We supply pipe fittings to plumbing installers, and mains pressure in many districts is too high for household taps and heaters.
We need an adjustable water pressure reducing valve with a strainer, for level 1 inch pipe behind the water meter.

1. Volume: 100,000 a year.
2. It goes between two existing shut-off valves with Rp 1 sockets, so it needs male R1 ends to ISO 7-1 and an overall length of 180 ± 1 mm. It must come out without cutting or turning the pipes.
3. Size when fitted: at most 125 mm above the pipe axis and 75 mm below. Mass under 1.6 kg, as the pipe carries it.
4. Inlet pressure up to 16 bar, with a proof test at 24 bar. Water at 5 to 40 °C.
5. Outlet pressure, with all taps shut, adjustable from 1.5 to 5.5 bar. One hand must manage it, at no more than 1.5 N·m.
6. The chosen pressure must be readable on the valve without a gauge, and the setting must lock.
7. When the inlet changes by 10 bar, the outlet may shift by 0.5 bar at most.
8. Flow of 5.8 m³/h at 1 bar loss when fully open, the figure our pipe sizing tables use.
9. Grit above 0.2 mm must not reach the regulating parts. The user must see from outside when cleaning is due.
10. Cleaning, and renewal of the worn regulating parts, with the valve still in the pipe.
11. A standard G1/4 gauge must fit on either side to read the outlet pressure.
12. Wetted materials must suit drinking water for long service.

## Design

**What 16 bar does to a small valve**

The outlet pressure must work the valve against a spring, while the inlet pressure, up to ten times higher, tries to interfere. The flow asks for a seat of about 22 mm. On a seat sealed at 23 mm diameter (415 mm²), a 10 bar change of inlet puts 415 N on the closing disc. To keep that within 0.5 bar, a plain valve would need 415 / 0.05 = 8,300 mm² of diaphragm, 103 mm across, and a spring of 4.6 kN at 5.5 bar. No hand turns that.

So the disc is balanced. A piston under it runs in a cup of the seat's bore, 22.5 mm, and drillings in the stem bring outlet pressure beneath it. Inlet pressure then acts only on the ring between the cup's bore and the middle of the seat land: π(11.5² − 11.25²) ≈ 18 mm². Ten bar gives 18 N. The price is a lip seal on the piston, which rubs.

**Feeling the outlet pressure**

A sliding piston could sense the pressure, but its seal would be 119 mm round, against 71 mm for the balance seal, and friction blurs the setting. A rolling diaphragm of EPDM on cloth has no sliding edge. It works between a 33 mm support and a 42.6 mm clamp, so its mean diameter is 37.8 mm and its area 1,122 mm².

**Spring, height and turns**

The spring has 4 mm wire, 27 mm outside diameter and 35.7 N/mm. At the lowest setting it is compressed 2.3 mm when the valve shuts: 82 N, or 0.73 bar. That leaves room under 1.5 bar for friction and tolerances; a nut that started 2 mm lower would add 2 mm × 35.7 N/mm / 1,122 mm² = 0.64 bar. The nut travels 17 mm more: 689 N, or 6.14 bar. At that point it is 36.1 mm long against 32 mm solid.

Opening fully takes 4 mm of spring travel, so the outlet falls by 143 N / 1,122 mm² = 1.3 bar between no flow and full lift. Half the rate would halve this, but needs twelve active coils and 34 mm of nut travel. That adds 41 mm to a valve already 112 mm above the axis, where 125 mm is allowed.

An M10 x 1.5 spindle moves the nut in 11.3 turns. The torque is 689 N × (4.5 mm × tan 9.6° + 0.1 × 6.6 mm) ≈ 1.0 N·m, greased. The thread is left-handed, so clockwise raises the pressure.

**Reading eleven turns in one window**

A mark on the knob cannot tell turn two from turn seven. A 17 mm lead would cover the range in one turn, but its 31° helix would let the spring drive the knob back. Instead, 56 teeth inside the knob drive a scale ring of 52 teeth on a boss 1.2 mm off centre. The ring gains 27.7° on the knob at each turn, 314° in all, so no mark passes the window twice. A screw draws the knob's cone into the bonnet and locks it.

**Fitting a strainer into 180 mm**

The body is 100 mm long, which leaves 40 mm a side for unions. A strainer in line ahead of the valve has no room, so it hangs below the seat in a clear bowl. Water enters under a dividing wall, passes round the strainer and crosses the mesh from outside inwards, which keeps the dirt in sight. The mesh openings are 0.16 mm. The strainer's middle is the balance cup, so both functions share one depth.

**A cartridge instead of a seat in the body**

A seat cut in the body would have to be refaced in the pipe when it wears. The seat, stem guide and diaphragm therefore sit in one frame that lifts out at the top. The bonnet's end clamps the frame against a ledge through a slip ring, while the bonnet's flange stays 0.4 mm clear of the body. The thrust runs through hard pieces. The diaphragm's rim bead, 2.8 mm high in a 2.2 mm channel, is squeezed 21% whatever the tightening.

The seat gap at 3.6 mm lift is π × 22.5 × 3.6 = 254 mm². The stem is waisted to 6.5 mm where the water passes it.

**Materials and processes at 100,000 a year**

- The body is brass CC770S, which resists dezincification where the commoner CC754S doesn't. It is gravity die cast on sand cores, because cores form the gallery and the dividing wall directly, where a forging would need both cut from the solid. Seats and threads are then turned. At the gallery the wall is about 2.8 mm: 2.4 N/mm² × 26.7 / 2.8 = 23 MPa at 24 bar.
- Tailpieces and union nuts are hot forged in brass CW626N and turned. It resists dezincification too, which CW617N doesn't. Forgings and body are annealed before turning, as the heat of forging and casting leaves zinc-rich spots that water attacks.
- Bonnet and gauge plugs are moulded in PA6-GF30. Brass would make the bonnet about six times heavier.
- The frame is PPS-GF40, which takes up hardly any water, so the seat stays flat and the stem guide free.
- The strainer carrier is PP-GF30, moulded round the mesh. The bowl is clear polyamide 12, with its tool cut for that material's shrinkage. Copolyester is as clear, but not my choice for years under pressure in water. Its wall is 3.6 mm behind the thread and 3.1 mm just above it: 2.4 × 22.6 / 3.1 = 17 MPa at 24 bar.
- Knob (ABS), scale ring, slip ring and diaphragm support (all acetal) are moulded with their teeth and openings along the pull.
- Spindle, stem and piston are turned from bar, the piston in CW626N because it stands in the water. Spring nut and spring plate are sintered, as their steps all face along the pressing direction.
- The setting spring is coiled from spring steel, with closed and ground ends.
- Diaphragm and lip seal are compression moulded, the diaphragm onto its formed cloth, and the sealing disc is moulded directly into the piston so that no water gets under it.

O-rings, fibre union washers, the mesh sleeve, thrust washer, lock nuts, stop washer and locking screw are bought.

**Order of assembly**

1. Build the cartridge: piston with disc and lip seal, stem, frame with O-ring, support, diaphragm, spring plate, lock nut.
2. Lay the flange O-ring in the body, then the cartridge, slip ring and spring.
3. Put the greased spindle, spring nut, stop washer, lock nut and thrust washer in the bonnet, and screw it in. With the nut 2 mm below the spindle's collar the spring is pressed only 0.3 mm, so it hardly resists.
4. Fit scale ring, knob and screw.
5. Push the strainer up over the piston and screw in the bowl with its O-ring.
6. Fit plugs, washers, tailpieces and union nuts. Test for leaks, calibrate and lock.

**Check against the brief**

1. Volume: met. Every process above suits 100,000 a year.
2. Ends and length: the ends are met, R1, and the unions release the body. The length is 180 mm as drawn; the tolerances of body, washers and tailpieces must still be set to stay within ± 1 mm together.
3. Room and mass: met, 112 mm above (125 allowed), 63 mm below (75 allowed), about 1.4 kg (limit 1.6 kg).
4. Pressure: to be tested. The hoop stresses in body and bowl are low at 24 bar, but those sums don't cover the bowl's floor or the threads, nor the creep of its polyamide over years at 16 bar and 40 °C. All three must be worked out before release.
5. Range: the top is met. It is 6.14 bar, and 5.9 bar with the weakest spring allowed. A 16 bar inlet helps to shut the disc and takes off about 0.2 bar, which leaves 5.7 bar. The bottom is 0.73 bar nominal. Lip seal friction and tolerances may add about 0.63 bar at 16 bar inlet, which makes about 1.4 bar at the worst corner, an estimate to be tested. With the nut 2 mm lower that corner would be about 2.0 bar, too high. The price is 2 mm of height, 1.3 more turns and a spring that is slack over the last 1.7 mm of lift at the lowest setting, so flow and reopening there must be tested too. The torque is met, at about 1.0 N·m against 1.5 N·m.
6. Reading and locking: met for the setting. How closely the outlet pressure follows the scale is to be tested, because of the lip seal's friction.
7. Steadiness: 18 N / 1,122 mm² = 0.16 bar by calculation. The lip seal's friction comes on top, so this is to be tested.
8. Flow: **missed**. The estimate is 5.3 m³/h, to be measured on a sample. The lift must grow beyond 3.6 mm, and samples with several lifts must show how far, and whether the passages have to widen as well. Each extra millimetre adds 0.3 bar to the outlet's fall at full lift, moves the nut and knob up by as much and needs a deeper fold in the diaphragm, which the present stroke all but uses up.
9. Grit: met, 0.16 mm openings against 0.2 mm grit, behind a clear bowl.
10. Service: possible in the pipe, but the room for it is open. The bowl and strainer come off below, the cartridge above. The strainer has to drop 31 mm to clear the piston's end, so this needs about 94 mm free below the pipe axis, more than the fitted valve takes up. The bonnet has to rise 55 mm to clear the spring, which needs about 167 mm above the axis. The buyer must say whether installers have both.
11. Gauge: there is a G1/4 thread on each side of the outlet chamber. It starts 3 mm down, behind a 16.4 mm bore for the plug's O-ring, so the seal on a standard gauge is to be tested.
12. Drinking water: met for the brasses, which resist dezincification, and for the bowl's polyamide 12, bought in a grade approved for drinking water. The gauge plugs' PA6-GF30 also touches the water and takes some up, so it is to be tested. The stem's 303 stainless steel pits more easily than 304 and must change to 316. For the rubbers, PPS, polypropylene, acetal and fibre washers, approved grades must still be chosen.

One more trade-off: the spring must be tested at two lengths, to 154 ± 15 N and 689 ± 25 N. An ordinary 10% on the upper load would shift the setting by 0.6 bar.

The model that follows still has the lift of 3.6 mm and the stem of 303. I won't release the valve for sale until both are changed, the open sums, tolerances, material grades and room for service are settled, and the changed valve has passed the tests named above.

design.py (build123d, millimetres) builds the pieces and their assembly, and ends with product, the parts list, where each made piece names the folder of its shop programs. Its other words: bodies: what moves as one, the first standing still; joins: how the copies of a body hold; joints: a tree, each at 0 in the pose drawn; after: joints that move first; holds_by: the pair that keeps a setting, or hand, or load; stops: copies that meet at the end of a range; couples: gears, screws, belts and cables; springs: their two ends; order: each copy with the way it comes from, and how far; show: about six seconds of the product at work; stands: false if it is held, hung or bolted down; mounted: what a wall, door or bench holds; comes_out: pulls right out; slings: cloth or cord fast to two bodies; yearly: how many are made in a year; spec: the ratings, loads, sizes and flows of such a product. Part 1 of 2:

FILE: design.py
from functools import cache
from math import atan, cos, degrees, hypot, pi, radians, sin, tan

from build123d import *

# Levels are heights above the pipe axis. The water enters at -x; the valve stands open, its spring nut BACK_OFF below the lowest setting.
AXIS_Z = 63
DRAFT = 0.6

# Standard threads: major diameter, pitch; of those drawn as a helix also the flank angle and the width at the groove's bottom
R1, R1_GAUGE, R1_DEPTH, R1_TAPER = (33.25, 2.309, 55, 0.4), 10.4, 1.48, 1 / 32  # ISO 7-1 R1, 1:16 on the diameter
G114 = (41.91, 2.309)  # ISO 228 G1 1/4
G14, G14_CORE, G14_PLAY = (13.16, 1.337, 55, 0.22), 5.75, 0.1  # ISO 228 G1/4
M55, M55_CORE, M55_PLAY = (55, 2, 60, 0.25), 26.42, 0.15  # bonnet and bowl
M10 = (10, 1.5)  # spindle, left-handed
M8, M6, M4 = (8, 1.25), (6, 1), (4, 0.7)

# Body
BODY_R, WAIST_R, NECK_R = 30.5, 22, 18.5
TOP, BOTTOM, END, END_THREAD = 31, -37, 50, 10
STOCK = 1.2  # left on the casting's machined faces
PORT_Z, PORT_Y = 4, 30
PORT_BORE, PORT_LEAD, PORT_SEAL, PORT_DEPTH = 16.4, 17, 3, 14
WAY_R, UPPER_R, LOWER_R, THROAT_R, OUTLET_TOP = 15, 18.5, 25, 21.5, 13  # cored passages
GALLERY_TOP, GALLERY_IN, GALLERY_OUT = -6, 19.8, 26.7  # the ring passage that leads the inlet round the strainer
LEDGE, STEP_R, STEP_DEPTH = 17, 24.6, 1.5  # seats of the cartridge's flange and of the O-ring under it
WEB_TOP, WEB_BOTTOM, GLAND_FLOOR, GLAND_R, WEB_R = -2.5, -9, -7.5, 16.5, 15.1  # dividing wall
BOWL_SEAL, BOWL_BORE, RING_R = -18.5, 25.85, 19.7
RELIEF, TOP_RELIEF, BOTTOM_RELIEF = 2.4, (22.8, 19.8), (-26.5, -23.5)  # behind threads
ARROW_Z, ARROW_L, ARROW_W, ARROW_H = -28, 22, 9, 0.8  # flow arrow on the back

# Unions
LENGTH, TAIL_THREAD, TAIL_BORE, SHANK_R, LUG_W, LUG_TIP = 180, 17, 26, 16.85, 5, 9
WASHER_R, WASHER_T, FLANGE_R, FLANGE_T = 19, 2, 19.25, 3
NUT_AF, NUT_L, NUT_LIP, NUT_THREAD, NUT_TURN, LUG_TURN = 46, 19.5, 3.5, 12, -14, 12
TAIL_X = END + WASHER_T
TAIL_L = LENGTH / 2 - TAIL_X
NUT_X = TAIL_X + FLANGE_T + NUT_LIP - NUT_L

# Bonnet, knob and scale
HEX_AF, HEX_R, FOOT_R, TOWER_R, TOWER_TOP = 41, 22.2, 29.7, 19.1, 91
BONNET_TURN, BOWL_TURN = 16, 22
BONNET_Z = TOP + 0.4  # its flange stays clear of the body, so that its end clamps the cartridge
ROOF, BOSS_TOP, BOSS_R, GUIDE_R, GUIDE_W, GUIDES = 87, 95, 12.5, 14, 3, 4
KNOB_BASE, KNOB_TOP, KNOB_ROOF, KNOB_RIBS = 91.6, 112, 109.3, 120
HUB_R, CONE_H, CONE_ANGLE = 7.8, 2.4, 25  # the knob's hub ends in a cone that locks it in the bonnet
HUB_CONE = [(HUB_R - CONE_H * tan(radians(CONE_ANGLE)), 0), (HUB_R, CONE_H)]
SILL, WINDOW_R, WINDOW_ANGLE, RECESS_R, SCREW_SEAT = 105, 15, 64, 6.2, 108.6
MODULE, KNOB_TEETH, SCALE_TEETH, GEAR_H = 0.6, 56, 52, 3  # the scale gains 4 teeth on the knob at each turn
SCALE_PLAY = 0.5  # over the scale ring and its teeth, so that the knob seats on its cone alone
OFFSET = MODULE * (KNOB_TEETH - SCALE_TEETH) / 2
BARS = 6

# Spindle and spring
THRUST_T, COLLAR_T, SPINDLE_TOP, FLATS = 1.5, 2, 104.5, 7
NUT_TOP = ROOF - THRUST_T - COLLAR_T
NUT_PLATE, NUT_H, TRAVEL = 4, 12, 17
BACK_OFF = 2  # the nut is drawn so far below its upper stop, where the spring still touches it with the valve open
STOP_TOP, STOP_T, LOCK_NUT_H = NUT_TOP - NUT_H - TRAVEL, 1.6, 7
SPRING_OD, WIRE, COILS, PRELOAD, RATE = 27, 4, 6, 0.3, 35.7  # N/mm: from 155 N as drawn to 690 N at the top setting, as the valve shuts
SPRING_BANDS = (15, 25)  # N either way on those two loads, which keeps both ends of the range within 0.3 bar
SPRING_SPIGOT = SPRING_OD / 2 - WIRE - 0.3

# Cartridge
SEAT_Z, SEAT_R, SEAT_LAND, LIFT = -13, 11.25, 0.5, 3.6
BITE, STROKE = 0.4, LIFT + 0.8  # the seat sinks into the disc to seal; under back pressure the piston meets the frame
CAGE_R, CAGE_TOP, HUB_TOP, FINS, FIN_T, GATE_FLAT = 26.2, 21.4, 15.8, 4, 3.6, 0.4
WEB_T, PLY_T, CLAMP_R, PLATE_R = 1.2, 0.3, 21.3, 16.5  # the diaphragm is so thick with its fabric ply
BEAD_R, BEAD_W, BEAD_H, CHANNEL_W, CHANNEL_H = 23.7, 1.5, 2.8, 2.6, 2.2  # its rim bead is squeezed by a fifth in the frame's channel
SUPPORT_T, PLATE_T, PLATE_H, PLATE_HOLE, SLIP_T = 2.4, 3, 6, 6.2, 1.6
PLATE_Z = HUB_TOP + SUPPORT_T + WEB_T
SPRING_Z = PLATE_Z + PLATE_T
SPRING_L = NUT_TOP - BACK_OFF - NUT_PLATE - SPRING_Z
BONNET_END = CAGE_TOP + SLIP_T
DISC_R, DISC_HOLE, DISC_T, POCKET_H, STEM_R = 12.7, 5.5, 3, 2.4, 5
DISC_Z = SEAT_Z - LIFT - DISC_T
CUP_R = SEAT_R  # the balance bore equals the seat's bore, so that the inlet pressure helps to press the disc on the land
PISTON_L, PISTON_THREAD, GROOVE_Z, GROOVE_W, GROOVE_R = 20, 14, -17.5, 5, CUP_R - 3.1
PISTON_KEY, STEM_KEY = (10, 5), (3, 3.5)  # hexagon sockets to tighten them by: key size, depth

# Shut-off pressure, from the spring and the diaphragm's working area: 0.7 to 6.1 bar, and 1.4 bar as drawn
BAR_PER_MM = 10 * RATE / (pi * ((PLATE_R + CLAMP_R) / 2) ** 2)
DRAWN_BAR = BAR_PER_MM * (PRELOAD + LIFT + BITE)
SCALE_PER_BAR = 360 * (KNOB_TEETH / SCALE_TEETH - 1) / (BAR_PER_MM * M10[1])

# Strainer and bowl
BASKET_FLOOR, BASKET_R, BASKET_TAPER, BASKET_RIBS, RING_T, MESH_T = -47.5, 16.2, 3, 8, 1.4, 0.3
BASKET_H = WEB_BOTTOM - BASKET_FLOOR
BOWL_H = AXIS_Z + BOTTOM

# Gauge plugs
PLUG_R, PLUG_H, PLUG_RIBS = 9.8, 7, 48
PLUG_L, PLUG_NECK_R, PLUG_NECK_L = 11.5, 6.6, 2.6  # the O-ring's seat is wider than the thread

UP = (Align.CENTER, Align.CENTER, Align.MIN)


def polar(r, angle):
    return r * cos(radians(angle)), r * sin(radians(angle))


def outline(points):
    """A face through (r, z) corners; a third number rounds that corner."""
    with BuildSketch(Plane.XZ) as sketch:
        Polygon(*[p[:2] for p in points], align=None)
        for p in points:
            if len(p) == 3:
                fillet(sketch.vertices().sort_by_distance(p[:2])[0], p[2])
    return sketch.sketch


def turned(points):
    """That outline revolved about z."""
    with BuildPart() as part:
        revolve(outline(points), Axis.Z)
    return part.part


def helix(size, tip, foot, z, turns, taper=0):
    """Turns of a right-hand thread's ridge or groove between two radii, rising from level z at -x."""
    _, pitch, angle, width = size
    half = width / 2 + abs(foot - tip) * tan(radians(angle / 2))
    path = Wire([Edge.make_helix(pitch * hypot(1, taper), pitch, tip + k * pitch * taper, (0, 0, k * pitch), angle=degrees(atan(taper))) for k in range(turns)])
    section = outline([(tip, -width / 2), (foot, -half), (foot, half), (tip, width / 2)])
    return Location((0, 0, z), 180) * Solid.sweep(section.face(), path, is_frenet=True)


def ridge(size, core, play, z, turns, way):
    """A moulded male thread in the groove that starts at level z, drawn up or down against its loaded flank."""
    return helix(size, size[0] / 2 - play, core - play - 0.15, z + way * play * tan(radians(size[2] / 2)), turns)


def hex_socket(part_end, key, way):
    """A broached socket for that key, with chip room under it."""
    with BuildPart() as part:
        with BuildSketch(Plane.XY.offset(part_end)):
            RegularPolygon(key[0] / 2 + 0.03, 6, major_radius=False)
        extrude(amount=way * key[1])
        with BuildSketch(Plane.XY.offset(part_end)):
            Circle(key[0] / 2)
        extrude(amount=way * (key[1] + 1))
    return part.part


def fins(points, thickness, count, z, height):
    """Radial fins of that outline, thinning from level z over the height (up or down)."""
    with BuildPart() as part:
        with BuildSketch(Plane.XY.offset(z)):
            Rectangle(60, thickness, align=(Align.MIN, Align.CENTER))
        extrude(amount=height, taper=DRAFT)
        add(turned(points), mode=Mode.INTERSECT)
    return [part.part.rotate(Axis.Z, 360 * (k + 0.5) / count) for k in range(count)]


def ribbed(r, count, height, edge):
    """A drum with fine grip ribs, drafted upward, its top edge broken."""
    with BuildPart() as part:
        for z, inset, depth in ((0, 0, 0.28), (height - edge, 0, 0.28), (height, edge, 0.03)):
            crest = r - inset - z * tan(radians(DRAFT))
            with BuildSketch(Plane.XY.offset(z)):
                Polygon(*[polar(crest - cut, 360 * (k + at) / count) for k in range(count) for at, cut in ((0, 0), (0.5, depth))], align=None)
        loft(ruled=True)
    return part.part


def gear(count, outward, inward, widen, height):
    """A drafted wheel of stub teeth with 30 degree flanks; one points to -y."""
    r = MODULE * count / 2
    half = lambda h: ((pi * MODULE / 2 + widen) / 2 - h * tan(radians(30))) / r * 180 / pi
    with BuildPart() as part:
        for z, inset in ((0, 0), (height, 0.07)):
            with BuildSketch(Plane.XY.offset(z)):
                Polygon(*[polar(r + h - inset, 360 * k / count - 90 + side * half(h)) for k in range(count) for h, side in ((-inward, -1), (outward, -1), (outward, 1), (-inward, 1))], align=None)
        loft(ruled=True)
    return part.part


# Body: the cored casting, then its seats and threads
CAST_TOP, CAST_BOTTOM, CAST_END = TOP + STOCK, BOTTOM - STOCK, END + STOCK
UPPER_SKIN = [(0, CAST_TOP + 1.5), (BODY_R, CAST_TOP), (BODY_R, 14.5, 6), (WAIST_R, 10, 4)]
LOWER_SKIN = [(27.6, -4, 3.5), (29.8, -17.5, 4), (BODY_R, -19, 3), (BODY_R, CAST_BOTTOM), (0, CAST_BOTTOM - 1.5)]
M55_ROOT, M55_RELIEF, M55_MOUTH = M55_CORE - M55_PLAY - 0.05, M55[0] / 2 + 0.2, 0.8
BONNET_THREAD, BOWL_THREAD = BONNET_END + 1, BOTTOM + 1.6  # levels at which their ridges start
PLUG_THREAD = 0.8 - PLUG_L
TOP_BORE = [(M55_RELIEF, TOP), (M55_CORE, TOP - M55_MOUTH), (M55_CORE, LEDGE), (STEP_R, LEDGE), (STEP_R, LEDGE - STEP_DEPTH), (GLAND_R + 1.3, LEDGE - STEP_DEPTH),
            (GLAND_R + 1.3, WEB_TOP + 0.8), (GLAND_R, WEB_TOP - 1.8), (GLAND_R, GLAND_FLOOR), (WEB_R, GLAND_FLOOR), (WEB_R, WEB_BOTTOM - 2)]
BOTTOM_BORE = [(M55_RELIEF, BOTTOM), (M55_CORE, BOTTOM + M55_MOUTH), (M55_CORE, BOTTOM_RELIEF[1]), (BOWL_BORE, BOTTOM_RELIEF[1] + 1.5), (BOWL_BORE, BOWL_SEAL),
               (RING_R + 1.5, BOWL_SEAL), (RING_R + 1.5, WEB_BOTTOM)]
PORT_HOLE = [(PORT_LEAD / 2, 0), (PORT_BORE / 2, -0.5), (PORT_BORE / 2, -PORT_SEAL), (G14_CORE, -PORT_SEAL), (G14_CORE, -PORT_DEPTH)]
END_TURNED = [(G114[0] / 2 - 1.6, END), (G114[0] / 2, END - 1.6), (G114[0] / 2, END - END_THREAD - 2)]
ENDS = [Plane(origin=(0, 0, 0), x_dir=(0, 0, 1), z_dir=(side, 0, 0)) for side in (-1, 1)]
PORTS = [Plane(origin=(0, side * PORT_Y, PORT_Z), x_dir=(0, 0, 1), z_dir=(0, side, 0)) for side in (-1, 1)]


def flow_arrow():
    tip, barb = ARROW_L / 2, ARROW_L / 2 - ARROW_W
    with BuildPart() as part:
        with BuildSketch(Plane.XZ.offset(-WAIST_R)):
            with Locations((0, ARROW_Z)):
                Polygon((-tip, -1.5), (barb, -1.5), (barb, -ARROW_W / 2), (tip, 0), (barb, ARROW_W / 2), (barb, 1.5), (-tip, 1.5), align=None)
        extrude(amount=-BODY_R)
        Cylinder(BODY_R + ARROW_H, 2 * END, mode=Mode.INTERSECT)
    return part.part


@cache
def body_outside():
    collar = G114[0] / 2 + STOCK
    with BuildPart() as part:
        add(turned([*UPPER_SKIN, (WAIST_R, -2, 3), *LOWER_SKIN]))
        Cylinder(NECK_R, 2 * END - 4, rotation=(0, 90, 0))
        fillet(part.edges(Select.NEW), 2.5)
        for port in PORTS:
            with Locations(port.offset(-15)):
                Cone(10.8, 10, 16, align=UP)
            fillet(part.edges(Select.NEW), 2)
        with Locations(*ENDS):
            add(turned([(0, END - END_THREAD - 3), (NECK_R - 1, END - END_THREAD - 3), (collar, END - END_THREAD + 1), (collar, CAST_END), (0, CAST_END + 1)]))
        add(flow_arrow())
    return part.part


@cache
def body_core(prints=5):
    """The water's way: the inlet opens under the dividing wall, the outlet above it."""
    way = turned([(0, 10), (WAY_R + 0.6, 10), (WAY_R + 0.6, END - END_THREAD - 4), (WAY_R, END - END_THREAD), (WAY_R, END + prints), (0, END + prints)])
    with BuildPart() as inlet:
        add(ENDS[0] * way)
        add(turned([*UPPER_SKIN, (WAIST_R, WEB_TOP + 1.5), (GALLERY_IN, GALLERY_TOP), (GALLERY_IN, WEB_BOTTOM - STOCK), (0, WEB_BOTTOM - STOCK)]), mode=Mode.SUBTRACT)
    with BuildPart() as outlet:
        add(ENDS[1] * way)
        add(turned([(0, OUTLET_TOP), (STEP_R, OUTLET_TOP), (BODY_R + 2, LEDGE), (0, LEDGE)]), mode=Mode.SUBTRACT)
        add(turned([(0, WEB_TOP - 0.2), (27.5, WEB_TOP - 0.2, 4), (BODY_R, -19), (0, -19)]), mode=Mode.SUBTRACT)
    with BuildPart() as part:
        add(turned([(0, TOP + prints), (M55_CORE - STOCK, TOP + prints), (M55_CORE - STOCK, LEDGE + STOCK, 1), (THROAT_R, LEDGE + STOCK), (THROAT_R, 13.5, 2),
                    (UPPER_R, 9, 3), (UPPER_R, WEB_TOP - 0.1, 1), (WEB_R - STOCK, WEB_TOP), (WEB_R - STOCK, WEB_BOTTOM - STOCK), (GALLERY_IN, WEB_BOTTOM - STOCK),
                    (GALLERY_IN, GALLERY_TOP, 1.5), (LOWER_R, GALLERY_TOP, 1.5), (GALLERY_OUT, BOWL_SEAL + 3, 1.5), (LOWER_R, BOWL_SEAL + 1.5), (LOWER_R, BOTTOM - prints), (0, BOTTOM - prints)]))
        add([inlet.part, outlet.part])
    return part.part


def make_body():
    with BuildPart() as part:
        add(body_outside())
        add(body_core(), mode=Mode.SUBTRACT)
        add(turned([(0, TOP + 5), (32, TOP + 5), (32, TOP - 2), (BODY_R - 0.5, TOP), *TOP_BORE, (0, TOP_BORE[-1][1])]), mode=Mode.SUBTRACT)
        add(turned([(0, BOTTOM - 5), (32, BOTTOM - 5), (32, BOTTOM + 2), (BODY_R - 0.5, BOTTOM), *BOTTOM_BORE, (0, WEB_BOTTOM)]), mode=Mode.SUBTRACT)
        with Locations(*ENDS):
            add(turned([(0, END + 5), (0, END), *END_TURNED, (24, END_TURNED[-1][1]), (24, END + 5)]), mode=Mode.SUBTRACT)
        for relief in (TOP_RELIEF, BOTTOM_RELIEF):
            add(turned([(0, relief[0]), (M55_RELIEF, relief[0]), (M55_RELIEF, relief[1]), (0, relief[1])]), mode=Mode.SUBTRACT)
        add(helix(M55, M55[0] / 2, M55_ROOT, BONNET_THREAD - M55[1], 5), mode=Mode.SUBTRACT)
        add(helix(M55, M55[0] / 2, M55_ROOT, BOWL_THREAD - 2 * M55[1], 7), mode=Mode.SUBTRACT)
        for port in PORTS:  # spot face, O-ring bore with its lead-in, and G1/4 thread into the outlet chamber
            add(port * turned([(0, 3), (11, 3), (11, 0), *PORT_HOLE, (0, -PORT_DEPTH)]), mode=Mode.SUBTRACT)
            add(port * helix(G14, G14[0] / 2, G14_CORE - 0.1, PLUG_THREAD - 2 * G14[1], 8), mode=Mode.SUBTRACT)
    return part.part


# Unions: z runs outward along the pipe
TAIL_TIP, TAIL_ROOT = R1[0] / 2 - R1_GAUGE * R1_TAPER, R1[0] / 2 - R1_DEPTH + (TAIL_THREAD - R1_GAUGE) * R1_TAPER  # crest at the mouth, root at the thread's end
TAIL_OUTSIDE = [(TAIL_TIP - 1.5, TAIL_L), (TAIL_TIP + 1.5 * R1_TAPER, TAIL_L - 1.5), (SHANK_R, TAIL_L - (SHANK_R - TAIL_TIP) / R1_TAPER), (SHANK_R, FLANGE_T), (FLANGE_R, FLANGE_T), (FLANGE_R, 0)]


def tail_bore():
    """The forged bore with two lugs for a key, drafted from both ends."""
    with BuildPart() as part:
        with BuildSketch(Plane.XY.offset(TAIL_L / 2)) as waist:
            Circle(TAIL_BORE / 2 - 0.4)
            with PolarLocations(LUG_TIP + 5, 2):
                SlotOverall(10.8, LUG_W + 0.6, mode=Mode.SUBTRACT)
        extrude(waist.sketch, TAIL_L / 2 + 1, taper=-1.2)
        extrude(waist.sketch, -TAIL_L / 2 - 1, taper=-1.2)
    return part.part


def make_tailpiece():
    with BuildPart() as part:
        add(turned([(0, TAIL_L), *TAIL_OUTSIDE, (0, 0)]))
        add(tail_bore(), mode=Mode.SUBTRACT)
        add(helix(R1, TAIL_ROOT, TAIL_ROOT + R1_DEPTH + 0.2, TAIL_L - TAIL_THREAD, 8, -R1_TAPER), mode=Mode.SUBTRACT)
    return part.part


NUT_BORE = [(G114[0] / 2 + 0.5, 0), (G114[0] / 2, 0.5), (G114[0] / 2, NUT_THREAD), (G114[0] / 2 + 0.2, NUT_THREAD), (G114[0] / 2 + 0.2, NUT_L - NUT_LIP),
            (SHANK_R + 0.2, NUT_L - NUT_LIP), (SHANK_R + 0.2, NUT_L)]
NUT_CHAMFER = [(NUT_AF / 2 - 0.3, 0), (NUT_AF / 2 + 2.5, 1.3), (NUT_AF / 2 + 2.5, NUT_L - 1.3), (NUT_AF / 2 - 0.3, NUT_L)]


def make_union_nut():
    with BuildPart() as part:
        with BuildSketch():
            RegularPolygon(NUT_AF / 2, 8, major_radius=False, rotation=22.5)
        extrude(amount=NUT_L)
        add(turned([*NUT_BORE[::-1], *NUT_CHAMFER]), mode=Mode.INTERSECT)
    return part.part


def make_ring(outer, inner, height):
    with BuildPart() as part:
        Cylinder(outer, height, align=UP)
        Hole(inner)
    return part.part


def spanner_flats(z, height, turn, profile):
    """A drafted hexagon whose corners are cut back to the profile."""
    with BuildPart() as part:
        with BuildSketch(Plane.XY.offset(z)):
            RegularPolygon(HEX_AF / 2, 6, major_radius=False, rotation=turn)
        extrude(amount=height, taper=DRAFT)
        add(turned(profile), mode=Mode.INTERSECT)
    return part.part

def make_bonnet():
    """z = 0 under its flange."""
    end, top, roof, boss, base = (z - BONNET_Z for z in (BONNET_END, TOWER_TOP, ROOF, BOSS_TOP, KNOB_BASE))
    with BuildPart() as part:
        add(turned([(0, end), (M55_ROOT, end), (M55_ROOT, 0, 0.3), (FOOT_R, 0), (FOOT_R - 0.05, 3.6, 1), (25, 7.3, 15), (TOWER_R + 0.6, 10), (TOWER_R + 0.42, 18), (TOWER_R, top), (0, top)]))
        add(spanner_flats(6.5, 14, BONNET_TURN, [(0, 6.5), (HEX_R + 0.1, 6.5), (HEX_R - 0.1, 17.3, 0.8), (TOWER_R, 19.3), (0, 19.3)]))
        with Locations((0, -OFFSET, 0)):  # off-centre bearing of the scale ring, and the land that it stands on
            add(turned([(BOSS_R - 1.5, top), (BOSS_R + 1, top), (BOSS_R + 1, base), (BOSS_R, base), (BOSS_R - 0.04, boss), (BOSS_R - 1.4, boss)]))
        add(turned([(HUB_CONE[0][0] - 0.05, top), (HUB_R + 1, top), (HUB_R + 0.9, base + CONE_H), *[(r, base + z) for r, z in HUB_CONE[::-1]]]))  # the knob's seat
        add(turned([(0, -11), (23, -11), (22.8, 3.6, 2), (17.7, 7, 3), (17.55, 14, 2), (16.3, 18, 2), (15.9, roof, 1), (0, roof)]), mode=Mode.SUBTRACT)
        add(fins([(GUIDE_R + 0.3, roof - 26), (17, roof - 26), (17, roof + 1), (GUIDE_R, roof + 1)], GUIDE_W, GUIDES, roof + 1, -28))  # keep the spring nut from turning
        add(turned([(0, roof - 1), (M10[0] / 2 + 0.2, roof - 1), (M10[0] / 2 + 0.1, boss + 1), (0, boss + 1)]), mode=Mode.SUBTRACT)
        with Locations((0, 14, roof - 1)):  # vent of the spring chamber
            Cone(0.9, 0.8, top - roof + 2, align=UP, mode=Mode.SUBTRACT)
        add(ridge(M55, M55_CORE, M55_PLAY, BONNET_THREAD - BONNET_Z, 3, 1))
    return part.part


KNOB_BORE = MODULE * KNOB_TEETH / 2 - 0.5

def knob_window():
    """The notch in the knob's top edge, facing -y."""
    with BuildPart() as part:
        with BuildSketch(Plane.XY.offset(SILL - KNOB_BASE)):
            Polygon((0, 0), polar(30, -90 - WINDOW_ANGLE / 2), polar(30, -90 + WINDOW_ANGLE / 2), align=None)
            Circle(WINDOW_R + 0.2, mode=Mode.SUBTRACT)
        extrude(amount=KNOB_TOP - SILL + 1, taper=-3)
        with BuildSketch(Plane.XY.offset(SILL - KNOB_BASE)):  # pointer
            Polygon((-1.2, -TOWER_R + 0.6), (0, -KNOB_BORE), (1.2, -TOWER_R + 0.6), align=None)
        extrude(amount=1, dir=(0, 0, 1), taper=15, mode=Mode.SUBTRACT)
    return part.part


def knob_inside():
    """The room under the knob, with inner teeth that drive the scale ring and a socket for the spindle's square."""
    roof, socket = KNOB_ROOF - KNOB_BASE, SPINDLE_TOP + 1 - KNOB_BASE
    with BuildPart() as part:
        add(gear(KNOB_TEETH, 0.7, 0.45, 0.08, GEAR_H))
        add(turned([(0, GEAR_H), (KNOB_BORE - 0.05, GEAR_H), (KNOB_BORE - 0.25, roof), (0, roof)]))
        add(turned([(0, 0), *HUB_CONE, (HUB_R + 0.2, roof - 0.7), (HUB_R + 0.9, roof), (0, roof)]), mode=Mode.SUBTRACT)
        with BuildSketch():
            Rectangle(FLATS + 0.3, FLATS + 0.3)
        extrude(amount=socket, taper=0.5)
        add(turned([(0, socket), (2.25, socket), (2.2, SCREW_SEAT - KNOB_BASE), (0, SCREW_SEAT - KNOB_BASE)]))
    return part.part


def make_knob():
    top, seat = KNOB_TOP - KNOB_BASE, SCREW_SEAT - KNOB_BASE
    with BuildPart() as part:
        add(ribbed(TOWER_R + 0.05, KNOB_RIBS, top, 0.5))
        add([knob_inside(), knob_window(), turned([(0, seat), (RECESS_R, seat), (RECESS_R + 0.1, top + 1), (0, top + 1)])], mode=Mode.SUBTRACT)
    return part.part


SCALE_H, SCALE_R, DIAL = KNOB_ROOF - KNOB_BASE - SCALE_PLAY, KNOB_BORE - OFFSET - 0.35, (2.6, 4)


def make_scale_ring():
    (run, rise), teeth = DIAL, GEAR_H - SCALE_PLAY
    with BuildPart() as part:
        add(gear(SCALE_TEETH, 0.5, 0.65, -0.08, teeth))
        add(turned([(0, teeth), (SCALE_R, teeth), (SCALE_R - 0.12, SCALE_H - rise), (SCALE_R - run, SCALE_H), (0, SCALE_H)]))
        add(turned([(0, 0), (BOSS_R + 0.2, 0), (BOSS_R + 0.08, SCALE_H - rise - 0.6), (10.3, SCALE_H - 1), (10.25, SCALE_H), (0, SCALE_H)]), mode=Mode.SUBTRACT)
        with BuildSketch(Plane.XY.offset(SCALE_H - rise + 0.3)):
            for bar in range(1, BARS + 1):
                with PolarLocations(SCALE_R, 1, (bar - DRAWN_BAR) * SCALE_PER_BAR - 90):
                    with GridLocations(0, 1, 1, bar):
                        Rectangle(2 * run, 0.5)
            with PolarLocations(SCALE_R, BARS - 1, (1.5 - DRAWN_BAR) * SCALE_PER_BAR - 90, (BARS - 1) * SCALE_PER_BAR):
                Rectangle(run + 0.6, 1.6)
        ticks = extrude(amount=rise, mode=Mode.PRIVATE)
        add(ticks - turned([(0, 0), (SCALE_R - 0.5, 0), (SCALE_R - 0.5, SCALE_H - rise), (SCALE_R - run - 0.4, SCALE_H), (0, SCALE_H)]), mode=Mode.SUBTRACT)
    return part.part


# Spindle: z = 0 under its collar
SPINDLE_L, STOP_Z = SPINDLE_TOP - NUT_TOP, STOP_TOP - NUT_TOP
SPINDLE_END = STOP_Z - STOP_T - LOCK_NUT_H - 1.4
SPINDLE_HEAD = [(4.5, SPINDLE_L), (M10[0] / 2, SPINDLE_L - 0.5), (M10[0] / 2, COLLAR_T), (8, COLLAR_T), (8, 0)]
SPINDLE_SCREW = [(3.9, 0), (3.9, -RELIEF), (M10[0] / 2, -RELIEF), (M10[0] / 2, STOP_Z + 0.8), (4.2, STOP_Z),
                 (2.3, STOP_Z), (2.3, STOP_Z - 1.5), (M6[0] / 2, STOP_Z - 1.5), (M6[0] / 2, SPINDLE_END + 0.7), (2.3, SPINDLE_END)]
FLATS_Z, SCREW_L, SCREW_HOLE = KNOB_BASE - NUT_TOP - 0.5, 12, 10.5


def make_spindle():
    with BuildPart() as part:
        add(turned([(0, SPINDLE_L), *SPINDLE_HEAD, *SPINDLE_SCREW, (0, SPINDLE_END)]))
        with BuildSketch(Plane.XY.offset(FLATS_Z)):  # the square for the knob
            Rectangle(2 * FLATS, 2 * FLATS)
            Rectangle(FLATS, FLATS, mode=Mode.SUBTRACT)
        extrude(amount=SPINDLE_L, mode=Mode.SUBTRACT)
        with Locations((0, 0, SPINDLE_L)):
            Hole(M4[0] / 2, SCREW_HOLE)
    return part.part


def make_spring_nut(bore=M10[0]):
    spigot = NUT_H - NUT_PLATE
    with BuildPart() as part:
        with BuildSketch(Plane.XY.offset(spigot)):
            Circle(15.6)
            with PolarLocations(GUIDE_R + 1.8, GUIDES, 180 / GUIDES):
                RectangleRounded(4, GUIDE_W + 0.3, 0.4, mode=Mode.SUBTRACT)
        extrude(amount=NUT_PLATE)
        Cylinder(SPRING_SPIGOT, spigot, align=UP)
        Hole(bore / 2)
    return part.part


def make_spring():
    return make_ring(SPRING_OD / 2, SPRING_OD / 2 - WIRE, SPRING_L)


# Cartridge frame: z as in the body. Four fins tie the seat to the funnel on top and carry the stem's guide
SPIGOT_R, SPIGOT_END, SHOULDER = WEB_R - 0.2, WEB_BOTTOM - 2, GLAND_FLOOR + 2.9
FIN_INNER = [(SEAT_R, SEAT_Z + 1.5), (9.8, 9)]
FIN_OUTER = [(GLAND_R - 0.15, -2), (17.8, 11)]
FUNNEL = [(18.9, 11), (20.6, 13.8), (20.7, LEDGE - 1.2), (THROAT_R + 0.3, LEDGE - 1.2), (THROAT_R + 0.4, LEDGE), (CAGE_R, LEDGE)]
LAND, CHANNEL = CAGE_TOP - WEB_T, (BEAD_R - CHANNEL_W / 2, BEAD_R + CHANNEL_W / 2)


def make_cartridge():
    """The slip ring bears on the rim outside the channel, so the rubber carries none of the frame's thrust."""
    stop, floor = DISC_Z + POCKET_H + STROKE, CAGE_TOP - CHANNEL_H
    with BuildPart() as part:
        add(turned([(SEAT_R + 0.03, SEAT_Z), (SEAT_R + SEAT_LAND, SEAT_Z), (12.5, SPIGOT_END), (SPIGOT_R - 0.4, SPIGOT_END), (SPIGOT_R, SPIGOT_END + 0.8), (SPIGOT_R, SHOULDER),
                    (FIN_OUTER[0][0], SHOULDER), FIN_OUTER[0], (13.9, -2), (12.8, -5), (12.5, -8.5), FIN_INNER[0]]))
        add(turned([FIN_OUTER[1], *FUNNEL, (CAGE_R - 0.05, CAGE_TOP), (CHANNEL[1], CAGE_TOP), (CHANNEL[1], floor, 0.4), (CHANNEL[0], floor, 0.4), (CHANNEL[0], LAND, 0.3),
                    (20.2, LAND, 0.8), (19.6, LEDGE, 2), (18, 14.6)]))
        add(turned([(STEM_R + 0.12, 9), (7.8, 9), (7.7, HUB_TOP), (STEM_R + 0.18, HUB_TOP)]))
        add(fins([(7, 9), *FIN_INNER[::-1], (13, -8.5), (14.5, -2), *FIN_OUTER, (19.2, HUB_TOP - 1.8), (7, HUB_TOP - 1.8)], FIN_T, FINS, SEAT_Z, 32))
        add(fins([(DISC_R + 0.1, stop), (14.3, stop), (14.4, SPIGOT_END), (DISC_R, SPIGOT_END)], FIN_T, 2 * FINS, SPIGOT_END, -2))  # lugs that stop the piston
        with Locations((CAGE_R - GATE_FLAT, 0, LEDGE - 1)):  # keeps the gate's vestige clear of the body
            Box(2, 12, 10, align=(Align.MIN, Align.CENTER, Align.MIN), rotation=(0, -DRAFT, 0), mode=Mode.SUBTRACT)
    return part.part


def make_support():
    return turned([(4.15, 0), (PLATE_R - 1, 0), (PLATE_R, 1), (PLATE_R - 0.05, SUPPORT_T, 0.5), (4.1, SUPPORT_T)])


# Rolling diaphragm: z = 0 on top of its rim. Its beads are drawn unsqueezed, and the hole unstretched by the stem
DIAPHRAGM_HOLE, PLY_HOLE, RIM_R, CENTRE, CROWN = 3.7, 5.5, BEAD_R + BEAD_W / 2, PLATE_Z - CAGE_TOP, 3


def fold(depth, inner):
    """The diaphragm's section at that depth under its dry side, from that radius over the fold."""
    legs = PLATE_R + 0.1 + depth, CLAMP_R - 0.1 - depth
    bend, roll = 0.4 + depth, (legs[1] - legs[0]) / 2 - 0.05
    return [(inner, CENTRE - depth), (legs[0], CENTRE - depth, bend), (legs[0] + 0.04, CROWN - depth, roll), (legs[1] - 0.02, CROWN - depth, roll), (legs[1], -depth, bend)]


def ply_inside(inner=PLY_HOLE):
    return [*fold(PLY_T, inner), (RIM_R - PLY_T, -PLY_T, 0.2), (RIM_R - PLY_T, CENTRE - PLY_T)]


def make_ply():
    """The cloth on the dry side carries the pressure, and hooks round the bead."""
    return turned([*fold(0, PLY_HOLE), (RIM_R, 0, 0.2 + PLY_T), (RIM_R, CENTRE - PLY_T), *ply_inside()[::-1]])


def make_diaphragm():
    return turned([*fold(WEB_T, DIAPHRAGM_HOLE), (RIM_R - BEAD_W, -WEB_T), (RIM_R - BEAD_W, -BEAD_H, 0.5), (RIM_R, -BEAD_H, 0.4), (RIM_R, CENTRE - PLY_T), *ply_inside()[::-1],
                   (PLY_HOLE, CENTRE), (5, CENTRE + 0.35), (DIAPHRAGM_HOLE, CENTRE + 0.35)])


def make_spring_plate():
    r = PLATE_R - 0.2
    with BuildPart() as part:
        add(turned([(0, 0), (r - 0.9, 0), (r - 0.2, 0.5), (r, 0.5), (r, PLATE_T), (0, PLATE_T)]))
        Cylinder(SPRING_SPIGOT, PLATE_H, align=UP)
        Hole(PLATE_HOLE / 2)
    return part.part


def make_slip_ring():
    """Keeps the turning bonnet from twisting the diaphragm."""
    return turned([(CLAMP_R, 0, 0.6), (CAGE_R, 0), (CAGE_R, SLIP_T), (22.7, SLIP_T, 0.2), (22.6, 4), (CLAMP_R + 0.3, 4)])


# Stem and piston: z = 0 under the sealing disc
STEM_SHOULDER, STEM_NECK = HUB_TOP - DISC_Z, PLATE_Z - DISC_Z
STEM_L, STEM_END, BLEED_Z, BLEED_D = STEM_NECK + PLATE_H + LOCK_NUT_H + 1.5, 1 - PISTON_THREAD, 14, 3
STEM_UPPER = [(2.4, STEM_L), (M6[0] / 2, STEM_L - 0.6), (M6[0] / 2, STEM_NECK + 1.5), (2.3, STEM_NECK + 1.5), (2.3, STEM_NECK), (3.8, STEM_NECK), (4, STEM_NECK - 0.4), (4, STEM_SHOULDER),
              (STEM_R - 0.3, STEM_SHOULDER), (STEM_R, STEM_SHOULDER - 0.5)]
STEM_WAIST_R, STEM_WAIST_Z = 3.25, (1.5, 23.5)  # the stem is slim where the water passes it in the seat
WAIST_RUN = STEM_R - STEM_WAIST_R
STEM_WAIST = [(STEM_R, STEM_WAIST_Z[1]), (STEM_WAIST_R, STEM_WAIST_Z[1] - WAIST_RUN), (STEM_WAIST_R, STEM_WAIST_Z[0] + WAIST_RUN), (STEM_R, STEM_WAIST_Z[0])]
STEM_LOWER = [(STEM_R, 0), (3.1, 0), (3.1, -2), (M8[0] / 2, -2), (M8[0] / 2, STEM_END + 0.9), (3.1, STEM_END)]


def make_stem():
    with BuildPart() as part:
        add(turned([(0, STEM_L), *STEM_UPPER, *STEM_WAIST, *STEM_LOWER, (0, STEM_END)]))
        add(hex_socket(STEM_L, STEM_KEY, -1), mode=Mode.SUBTRACT)
        with Locations((0, 0, STEM_END)):  # these two holes lead outlet pressure under the piston
            Cylinder(BLEED_D / 2, BLEED_Z + 1.5 - STEM_END, align=UP, mode=Mode.SUBTRACT)
        with Locations((0, 0, BLEED_Z)):
            Cylinder(1, 12, rotation=(90, 0, 0), mode=Mode.SUBTRACT)
    return part.part


PISTON_R = CUP_R - 0.25
PISTON_OUTSIDE = [(DISC_R + 1, POCKET_H), (DISC_R + 1.2, POCKET_H - 0.2), (DISC_R + 1.2, -2), (PISTON_R, -4.5), (PISTON_R, GROOVE_Z + GROOVE_W), (GROOVE_R, GROOVE_Z + GROOVE_W), (GROOVE_R, GROOVE_Z),
                  (PISTON_R, GROOVE_Z), (PISTON_R, -PISTON_L + 1), (PISTON_R - 0.6, -PISTON_L)]


def make_piston():
    with BuildPart() as part:
        add(turned([(0, 0), (DISC_R, 0), (DISC_R, POCKET_H), *PISTON_OUTSIDE, (0, -PISTON_L)]))
        Hole(M8[0] / 2)
        add(hex_socket(-PISTON_L, PISTON_KEY, 1), mode=Mode.SUBTRACT)
    return part.part


def make_disc():
    """Vulcanised in the piston's pocket, so that no water gets under it."""
    return turned([(DISC_HOLE, 0), (DISC_R, 0), (DISC_R, POCKET_H), (DISC_R - 0.3, DISC_T), (DISC_HOLE + 0.1, DISC_T, 0.5)])


def make_grooved_ring():
    """A U-section whose lips face the inlet pressure, drawn unsqueezed."""
    return turned([(GROOVE_R, 0), (CUP_R - 0.1, 0), (CUP_R + 0.4, 3.6), (CUP_R - 0.5, 4), (CUP_R - 1.15, 1.8), (GROOVE_R + 1.15, 1.8), (GROOVE_R + 0.5, 4), (GROOVE_R - 0.4, 3.6)])


# Strainer: z = 0 under its floor. The cup in its middle is the balance cylinder
def basket_r(z):
    return BASKET_R + z * tan(radians(BASKET_TAPER))


def make_carrier():
    """Moulded round the mesh: a floor, a top ring and ribs on both sides of it."""
    cup, ring, floor = 22, BASKET_H - RING_T, 3.5
    with BuildPart() as part:
        add(turned([(0, 0), (basket_r(0) + 0.2, 0), (basket_r(floor) + 0.2, floor), (CUP_R + 2.3, floor), (CUP_R + 2.1, cup), (CUP_R + 0.6, cup), (CUP_R + 0.05, cup - 1.2), (CUP_R - 0.1, floor, 2), (0, floor)]))
        add(turned([(basket_r(ring) + 0.1, ring), (RING_R, ring), (RING_R, BASKET_H), (basket_r(BASKET_H) + 0.1, BASKET_H)]))
        add(fins([(CUP_R + 1, 2.5), (basket_r(2.5) + 0.25, 2.5), (basket_r(ring) + 0.25, ring + 0.2), (RING_R - 1, ring + 1), (RING_R - 1, BASKET_H), (SPIGOT_R + 0.15, BASKET_H), (SPIGOT_R - 0.2, cup), (CUP_R + 1, cup - 2)], 3, BASKET_RIBS, 0, BASKET_H))
        add(fins([(basket_r(0) - 1, 0), (basket_r(0) + 1.4, 0), (basket_r(ring) + 1.4, ring + 0.3), (basket_r(ring) + 0.05, ring + 0.3), (basket_r(floor) + 0.05, floor - 0.5)], 3.6, BASKET_RIBS, BASKET_H, -BASKET_H))
        add(make_mesh(), mode=Mode.SUBTRACT)
    return part.part


def make_mesh():
    low, high = 2, BASKET_H - RING_T + 0.5
    return turned([(basket_r(low), low), (basket_r(low) + MESH_T, low), (basket_r(high) + MESH_T, high), (basket_r(high), high)])


# Bowl: z = 0 on its flange
BOWL_TOP = BOWL_SEAL - BOTTOM - 0.3
BOWL_SPIGOT = [(BOWL_BORE - 1.6, BOWL_TOP), (BOWL_BORE - 1.6, BOWL_TOP - 2.7), (BOWL_BORE - 0.2, BOWL_TOP - 2.7), (BOWL_BORE - 0.2, 13.4), (M55_ROOT, 12.8), (M55_ROOT, 0, 0.5)]


def make_bowl():
    floor, ledge = -BOWL_H, BASKET_FLOOR - BOTTOM - 0.1
    with BuildPart() as part:
        add(turned([(0, BOWL_TOP), *BOWL_SPIGOT, (FOOT_R - 0.1, 0), (FOOT_R - 0.14, -3, 0.5), (26.4, -3, 0.8), (26.1, -10.5, 12), (21.6, -18), (0, -18)]))
        add(spanner_flats(-16, floor + 16, BOWL_TURN, [(0, -16), (HEX_R + 0.1, -16), (HEX_R - 0.1, floor + 1.8), (19.5, floor), (0, floor)]))
        add(turned([(0, floor), (18.2, floor), (18, floor + 6.6, 1), (8, floor + 0.4, 22), (0, floor + 0.4)]), mode=Mode.SUBTRACT)  # a dome inside the hexagon bears the pressure
        add(turned([(0, BOWL_TOP), (22.6, BOWL_TOP), (22.1, -9.3, 11), (16.4, -17.2, 14), (7, floor + 4.4, 20), (0, floor + 4.4)]), mode=Mode.SUBTRACT)
        add(fins([(14.7, ledge), (23, ledge), (18, -18), (14.5, -19.7)], 2.2, 6, floor + 5, ledge - floor))  # keep the strainer up until the water presses it home
        add(ridge(M55, M55_CORE, M55_PLAY, BOWL_THREAD - BOTTOM, 5, -1))
    return part.part


# Gauge plug: z = 0 under its head
PLUG_ROOT = G14_CORE - G14_PLAY - 0.05
PLUG_SHANK = [(PLUG_ROOT, -PLUG_L), (PLUG_ROOT, -PORT_SEAL), (PLUG_NECK_R, -PLUG_NECK_L), (PLUG_NECK_R, 0, 0.3)]


def make_plug():
    with BuildPart() as part:
        add(ribbed(PLUG_R, PLUG_RIBS, PLUG_H, 0.7))
        add(turned([(0, PLUG_H - 0.5), (7.4, PLUG_H - 0.5), (7.9, PLUG_H), (0, PLUG_H)]), mode=Mode.SUBTRACT)
        add(turned([(0, -PLUG_L), *PLUG_SHANK, (PLUG_NECK_R + 1, 0), (PLUG_NECK_R + 1, 1), (0, 1)]))
        add(turned([(0, -PLUG_L), (3.5, -PLUG_L), (3.3, 4, 1), (0, 4)]), mode=Mode.SUBTRACT)  # cored from behind
        add(ridge(G14, G14_CORE, G14_PLAY, PLUG_THREAD, 5, 1))
    return part.part


# Bought parts
def make_o_ring(bore, cord):
    with BuildPart() as part:
        Torus((bore + cord) / 2, cord / 2)
    return part.part


def make_screw():
    with BuildPart() as part:
        add(turned([(0, -SCREW_L), (M4[0] / 2, -SCREW_L), (M4[0] / 2, 0), (6, 0), (6, 2.4, 0.6), (0, 2.4)]))
        with Locations((0, 0, 1.2)):
            Box(14, 1.2, 2, align=UP, mode=Mode.SUBTRACT)
    return part.part


def make_lock_nut():
    with BuildPart() as part:
        with BuildSketch():
            RegularPolygon(5, 6, major_radius=False)
        extrude(amount=5.2)
        with Locations((0, 0, 5.2)):
            Cone(4.7, 4, LOCK_NUT_H - 5.2, align=UP)
        Hole(M6[0] / 2)
    return part.part


def level(z):
    return Location((0, 0, AXIS_Z + z))


def on_pipe(side, x, turn=LUG_TURN):
    return level(0) * Rotation(turn, 0, 0) * Location(Plane(origin=(side * x, 0, 0), x_dir=(0, 1, 0), z_dir=(side, 0, 0)))

if __name__ == "__main__":
    tailpiece, union_nut, union_washer, plug, plug_ring = make_tailpiece(), make_union_nut(), make_ring(WASHER_R, WAY_R, WASHER_T), make_plug(), make_o_ring(13, 2)
    assembly = Compound(children=[
        level(0) * make_body(),  # Body-1
        *[on_pipe(side, END) * union_washer for side in (-1, 1)],  # Union washer
        *[on_pipe(side, TAIL_X) * tailpiece for side in (-1, 1)],  # Tailpiece
        *[on_pipe(side, NUT_X, NUT_TURN) * union_nut for side in (-1, 1)],  # Union nut
        *[level(0) * Location(port) * plug for port in PORTS],  # Gauge plug
        *[level(0) * Location(port.offset(-PORT_SEAL / 2)) * plug_ring for port in PORTS],  # Plug O-ring
        level(0) * make_cartridge(),  # Cartridge frame-1
        level(SHOULDER - 1.4) * make_o_ring(29.5, 2),  # Cartridge O-ring-1
        level(LEDGE - STEP_DEPTH / 2) * make_o_ring(45, 2),  # Flange O-ring-1
        level(DISC_Z) * make_stem(),  # Stem-1
        level(DISC_Z) * make_piston(),  # Piston-1
        level(DISC_Z) * make_disc(),  # Sealing disc-1
        level(DISC_Z + GROOVE_Z) * make_grooved_ring(),  # Grooved ring-1
        level(HUB_TOP) * make_support(),  # Diaphragm support-1
        level(CAGE_TOP) * make_diaphragm(),  # Diaphragm-1
        level(CAGE_TOP) * make_ply(),  # Diaphragm fabric-1
        level(PLATE_Z) * make_spring_plate(),  # Spring plate-1
        level(PLATE_Z + PLATE_H) * make_lock_nut(),  # Stem nut-1
        level(CAGE_TOP) * make_slip_ring(),  # Slip ring-1
        level(SPRING_Z) * make_spring(),  # Setting spring-1
        level(NUT_TOP - BACK_OFF - NUT_H) * make_spring_nut(),  # Spring nut-1
        level(NUT_TOP) * make_spindle(),  # Spindle-1
        level(STOP_TOP - STOP_T) * make_ring(6, 3.2, STOP_T),  # Stop washer-1
        level(STOP_TOP - STOP_T) * Rotation(180, 0, 0) * make_lock_nut(),  # Stop nut-1
        level(ROOF - THRUST_T) * make_ring(10, 5.25, THRUST_T),  # Thrust washer-1
        level(BONNET_Z) * make_bonnet(),  # Bonnet-1
        level(KNOB_BASE) * Location((0, -OFFSET, 0)) * make_scale_ring(),  # Scale ring-1
        level(KNOB_BASE) * make_knob(),  # Knob-1
        level(SCREW_SEAT) * make_screw(),  # Locking screw-1
        level(BASKET_FLOOR) * make_carrier(),  # Strainer carrier-1
        level(BASKET_FLOOR) * make_mesh(),  # Strainer mesh-1
        level(BOWL_SEAL - 1.5) * make_o_ring(48, 2),  # Bowl O-ring-1
        level(BOTTOM) * make_bowl(),  # Filter bowl-1
    ])


def at(z, x=0, y=0):
    return [x, y, AXIS_Z + z]


def thread(size, male, start, end):
    return {"male": male, "d": size[0], "pitch": size[1], "from": start, "to": end}


def on_z(size, male, start, end):
    return thread(size, male, [0, 0, start], [0, 0, end])


def made(folder, material, finish, *threads):
    return {"folder": folder, "material": material, "finish": finish, **({"threads": list(threads)} if threads else {})}


def stainless(name, **words):
    return {"bought": name, "material": "stainless steel 304", "finish": "stainless steel", **words}


def o_ring(size):
    return {"bought": f"ORING {size}", "material": "rubber EPDM"}


def put(copy, way, travel):
    return {"put": [copy], "from": way, "travel": travel}


def screw_in(copy, way, size, turns, travel):
    return {"put": [copy], "path": [[v * turns * size[1] for v in way], [v * travel for v in way]], "lead": size[1], "at": at(PORT_Z)}


def moulded(copy, insert, way):
    return [{"put": [insert]}, put(copy, way, 40)]


ABOVE, BELOW = [0, 0, 1], [0, 0, -1]
product = {
    "name": "Water pressure reducing valve DN25 with strainer",
    "yearly": 100000,
    "pieces": {
        "Body": made("body", "brass CC770S", "brass", *[thread(G114, True, [s * END, 0, 0], [s * (END - END_THREAD), 0, 0]) for s in (-1, 1)]),
        "Tailpiece": made("tailpiece", "brass CW626N", "brass"),
        "Union nut": made("union_nut", "brass CW626N", "brass", on_z(G114, False, 0, NUT_THREAD)),
        "Gauge plug": made("plug", "PA6-GF30", "black plastic"),
        "Bonnet": made("bonnet", "PA6-GF30", "black plastic"),
        "Knob": made("knob", "ABS", "#0a8a4e plastic"),
        "Scale ring": made("scale_ring", "acetal (POM)", "black plastic"),
        "Spindle": made("spindle", "brass C360", "brass", on_z(M10, True, -RELIEF, STOP_Z), on_z(M6, True, STOP_Z - 1.5, SPINDLE_END), on_z(M4, False, SPINDLE_L, SPINDLE_L - SCREW_HOLE)),
        "Spring nut": made("spring_nut", "sintered steel", "zinc steel", on_z(M10, False, 0, NUT_H)),
        "Setting spring": made("spring", "spring steel", "blackened steel"),
        "Spring plate": made("spring_plate", "sintered stainless steel", "stainless steel"),
        "Slip ring": made("slip_ring", "acetal (POM)", "white plastic"),
        "Diaphragm": made("diaphragm", "rubber EPDM", "black rubber"),
        "Diaphragm fabric": made("ply", "fabric", "grey fabric"),
        "Diaphragm support": made("support", "acetal (POM)", "white plastic"),
        "Cartridge frame": made("cartridge", "PPS-GF40", "#c9b99a plastic"),
        "Stem": made("stem", "stainless steel 303", "stainless steel", on_z(M6, True, STEM_L, STEM_NECK + 1.5), on_z(M8, True, STEM_END, -2)),
        "Piston": made("piston", "brass CW626N", "brass", on_z(M8, False, 0, -PISTON_THREAD)),
        "Sealing disc": made("disc", "rubber EPDM", "black rubber"),
        "Grooved ring": made("grooved_ring", "rubber EPDM", "black rubber"),
        "Strainer carrier": made("carrier", "PP-GF30", "#b8cce6 plastic"),
        "Filter bowl": made("bowl", "polyamide 12 (PA12)", "clear"),
        "Strainer mesh": stainless("woven wire filter mesh sleeve 37 x 36, 0.16 mm openings", grams=3),
        "Locking screw": stainless("slotted pan head screw DIN 921 M4x12 A2", threads=[on_z(M4, True, 0, -SCREW_L)]),
        "Stem nut": stainless("ISO7040 M6"),
        "Union washer": {"bought": "fibre union washer G1 1/4, 30x38x2", "material": "vulcanised fibre", "finish": "#8a3b2a plastic", "grams": 1},
        "Thrust washer": {"bought": "plain-bearing thrust washer 10.5x20x1.5, acetal with PTFE", "material": "acetal (POM)", "finish": "white plastic"},
        "Stop washer": stainless("ISO7089 M6"),
        "Stop nut": stainless("ISO7040 M6"),
        "Plug O-ring": o_ring("13x2"),
        "Cartridge O-ring": o_ring("29.5x2"),
        "Flange O-ring": o_ring("45x2"),
        "Bowl O-ring": o_ring("48x2"),
    },
    "bodies": {
        "frame": ["Body-1"],
        "knob": ["Knob-1", "Spindle-1", "Stop washer-1", "Stop nut-1"],
        "screw": ["Locking screw-1"],
        "scale": ["Scale ring-1"],
        "nut": ["Spring nut-1"],
        "valve": ["Stem-1", "Piston-1", "Sealing disc-1", "Grooved ring-1", "Diaphragm support-1", "Spring plate-1", "Stem nut-1"],
    },
    "joins": [
        ["Strainer carrier-1", "Strainer mesh-1", "overmould"], ["Diaphragm-1", "Diaphragm fabric-1", "overmould"], ["Sealing disc-1", "Piston-1", "overmould"],
        ["Stem-1", "Piston-1", "glue"],  # thread lock approved for drinking water
    ],
    # Tightening the screw draws the knob's cone into the bonnet; outlet pressure lifts the valve onto its seat
    "joints": [
        {"name": "setting", "type": "hinge", "on": "frame", "moves": "knob", "at": at(KNOB_BASE), "axis": BELOW, "range": [-360 * BACK_OFF / M10[1], 360 * (TRAVEL - BACK_OFF) / M10[1]], "after": {"lock": 180}, "holds_by": ["Knob-1", "Bonnet-1"]},
        {"name": "lock", "type": "screw", "on": "knob", "moves": "screw", "at": at(SCREW_SEAT), "axis": ABOVE, "pitch": M4[1], "range": [0, 360 * 12], "comes_out": True},
        {"name": "scale", "type": "hinge", "on": "frame", "moves": "scale", "at": at(KNOB_BASE, y=-OFFSET), "axis": BELOW},
        {"name": "preload", "type": "slide", "on": "frame", "moves": "nut", "at": at(NUT_TOP - BACK_OFF), "axis": BELOW, "range": [-BACK_OFF, TRAVEL - BACK_OFF]},
        {"name": "valve", "type": "slide", "on": "frame", "moves": "valve", "at": at(HUB_TOP), "axis": ABOVE, "range": [0, STROKE], "holds_by": "load"},
    ],
    "couples": [
        {"follows": "preload", "drive": "setting", "ratio": M10[1] / 360, "left": True, "between": ["Spring nut-1", "Spindle-1"]},
        {"follows": "scale", "drive": "setting", "ratio": KNOB_TEETH / SCALE_TEETH, "between": ["Scale ring-1", "Knob-1"]},
    ],
    "stops": [
        {"joint": "preload", "at": -BACK_OFF, "between": ["Spring nut-1", "Spindle-1"]},
        {"joint": "preload", "at": TRAVEL - BACK_OFF, "between": ["Spring nut-1", "Stop washer-1"]},
        {"joint": "valve", "at": 0, "between": ["Diaphragm support-1", "Cartridge frame-1"]},
        {"joint": "valve", "at": STROKE, "between": ["Piston-1", "Cartridge frame-1"]},
    ],
    "springs": [{"copy": "Setting spring-1", "from": ["valve", at(SPRING_Z)], "to": ["nut", at(NUT_TOP - BACK_OFF - NUT_PLATE)]}],
    "slings": [["Diaphragm-1", "frame", "valve"], ["Diaphragm fabric-1", "frame", "valve"]],  # rubbered cloth, clamped at rim and centre, whose fold rolls
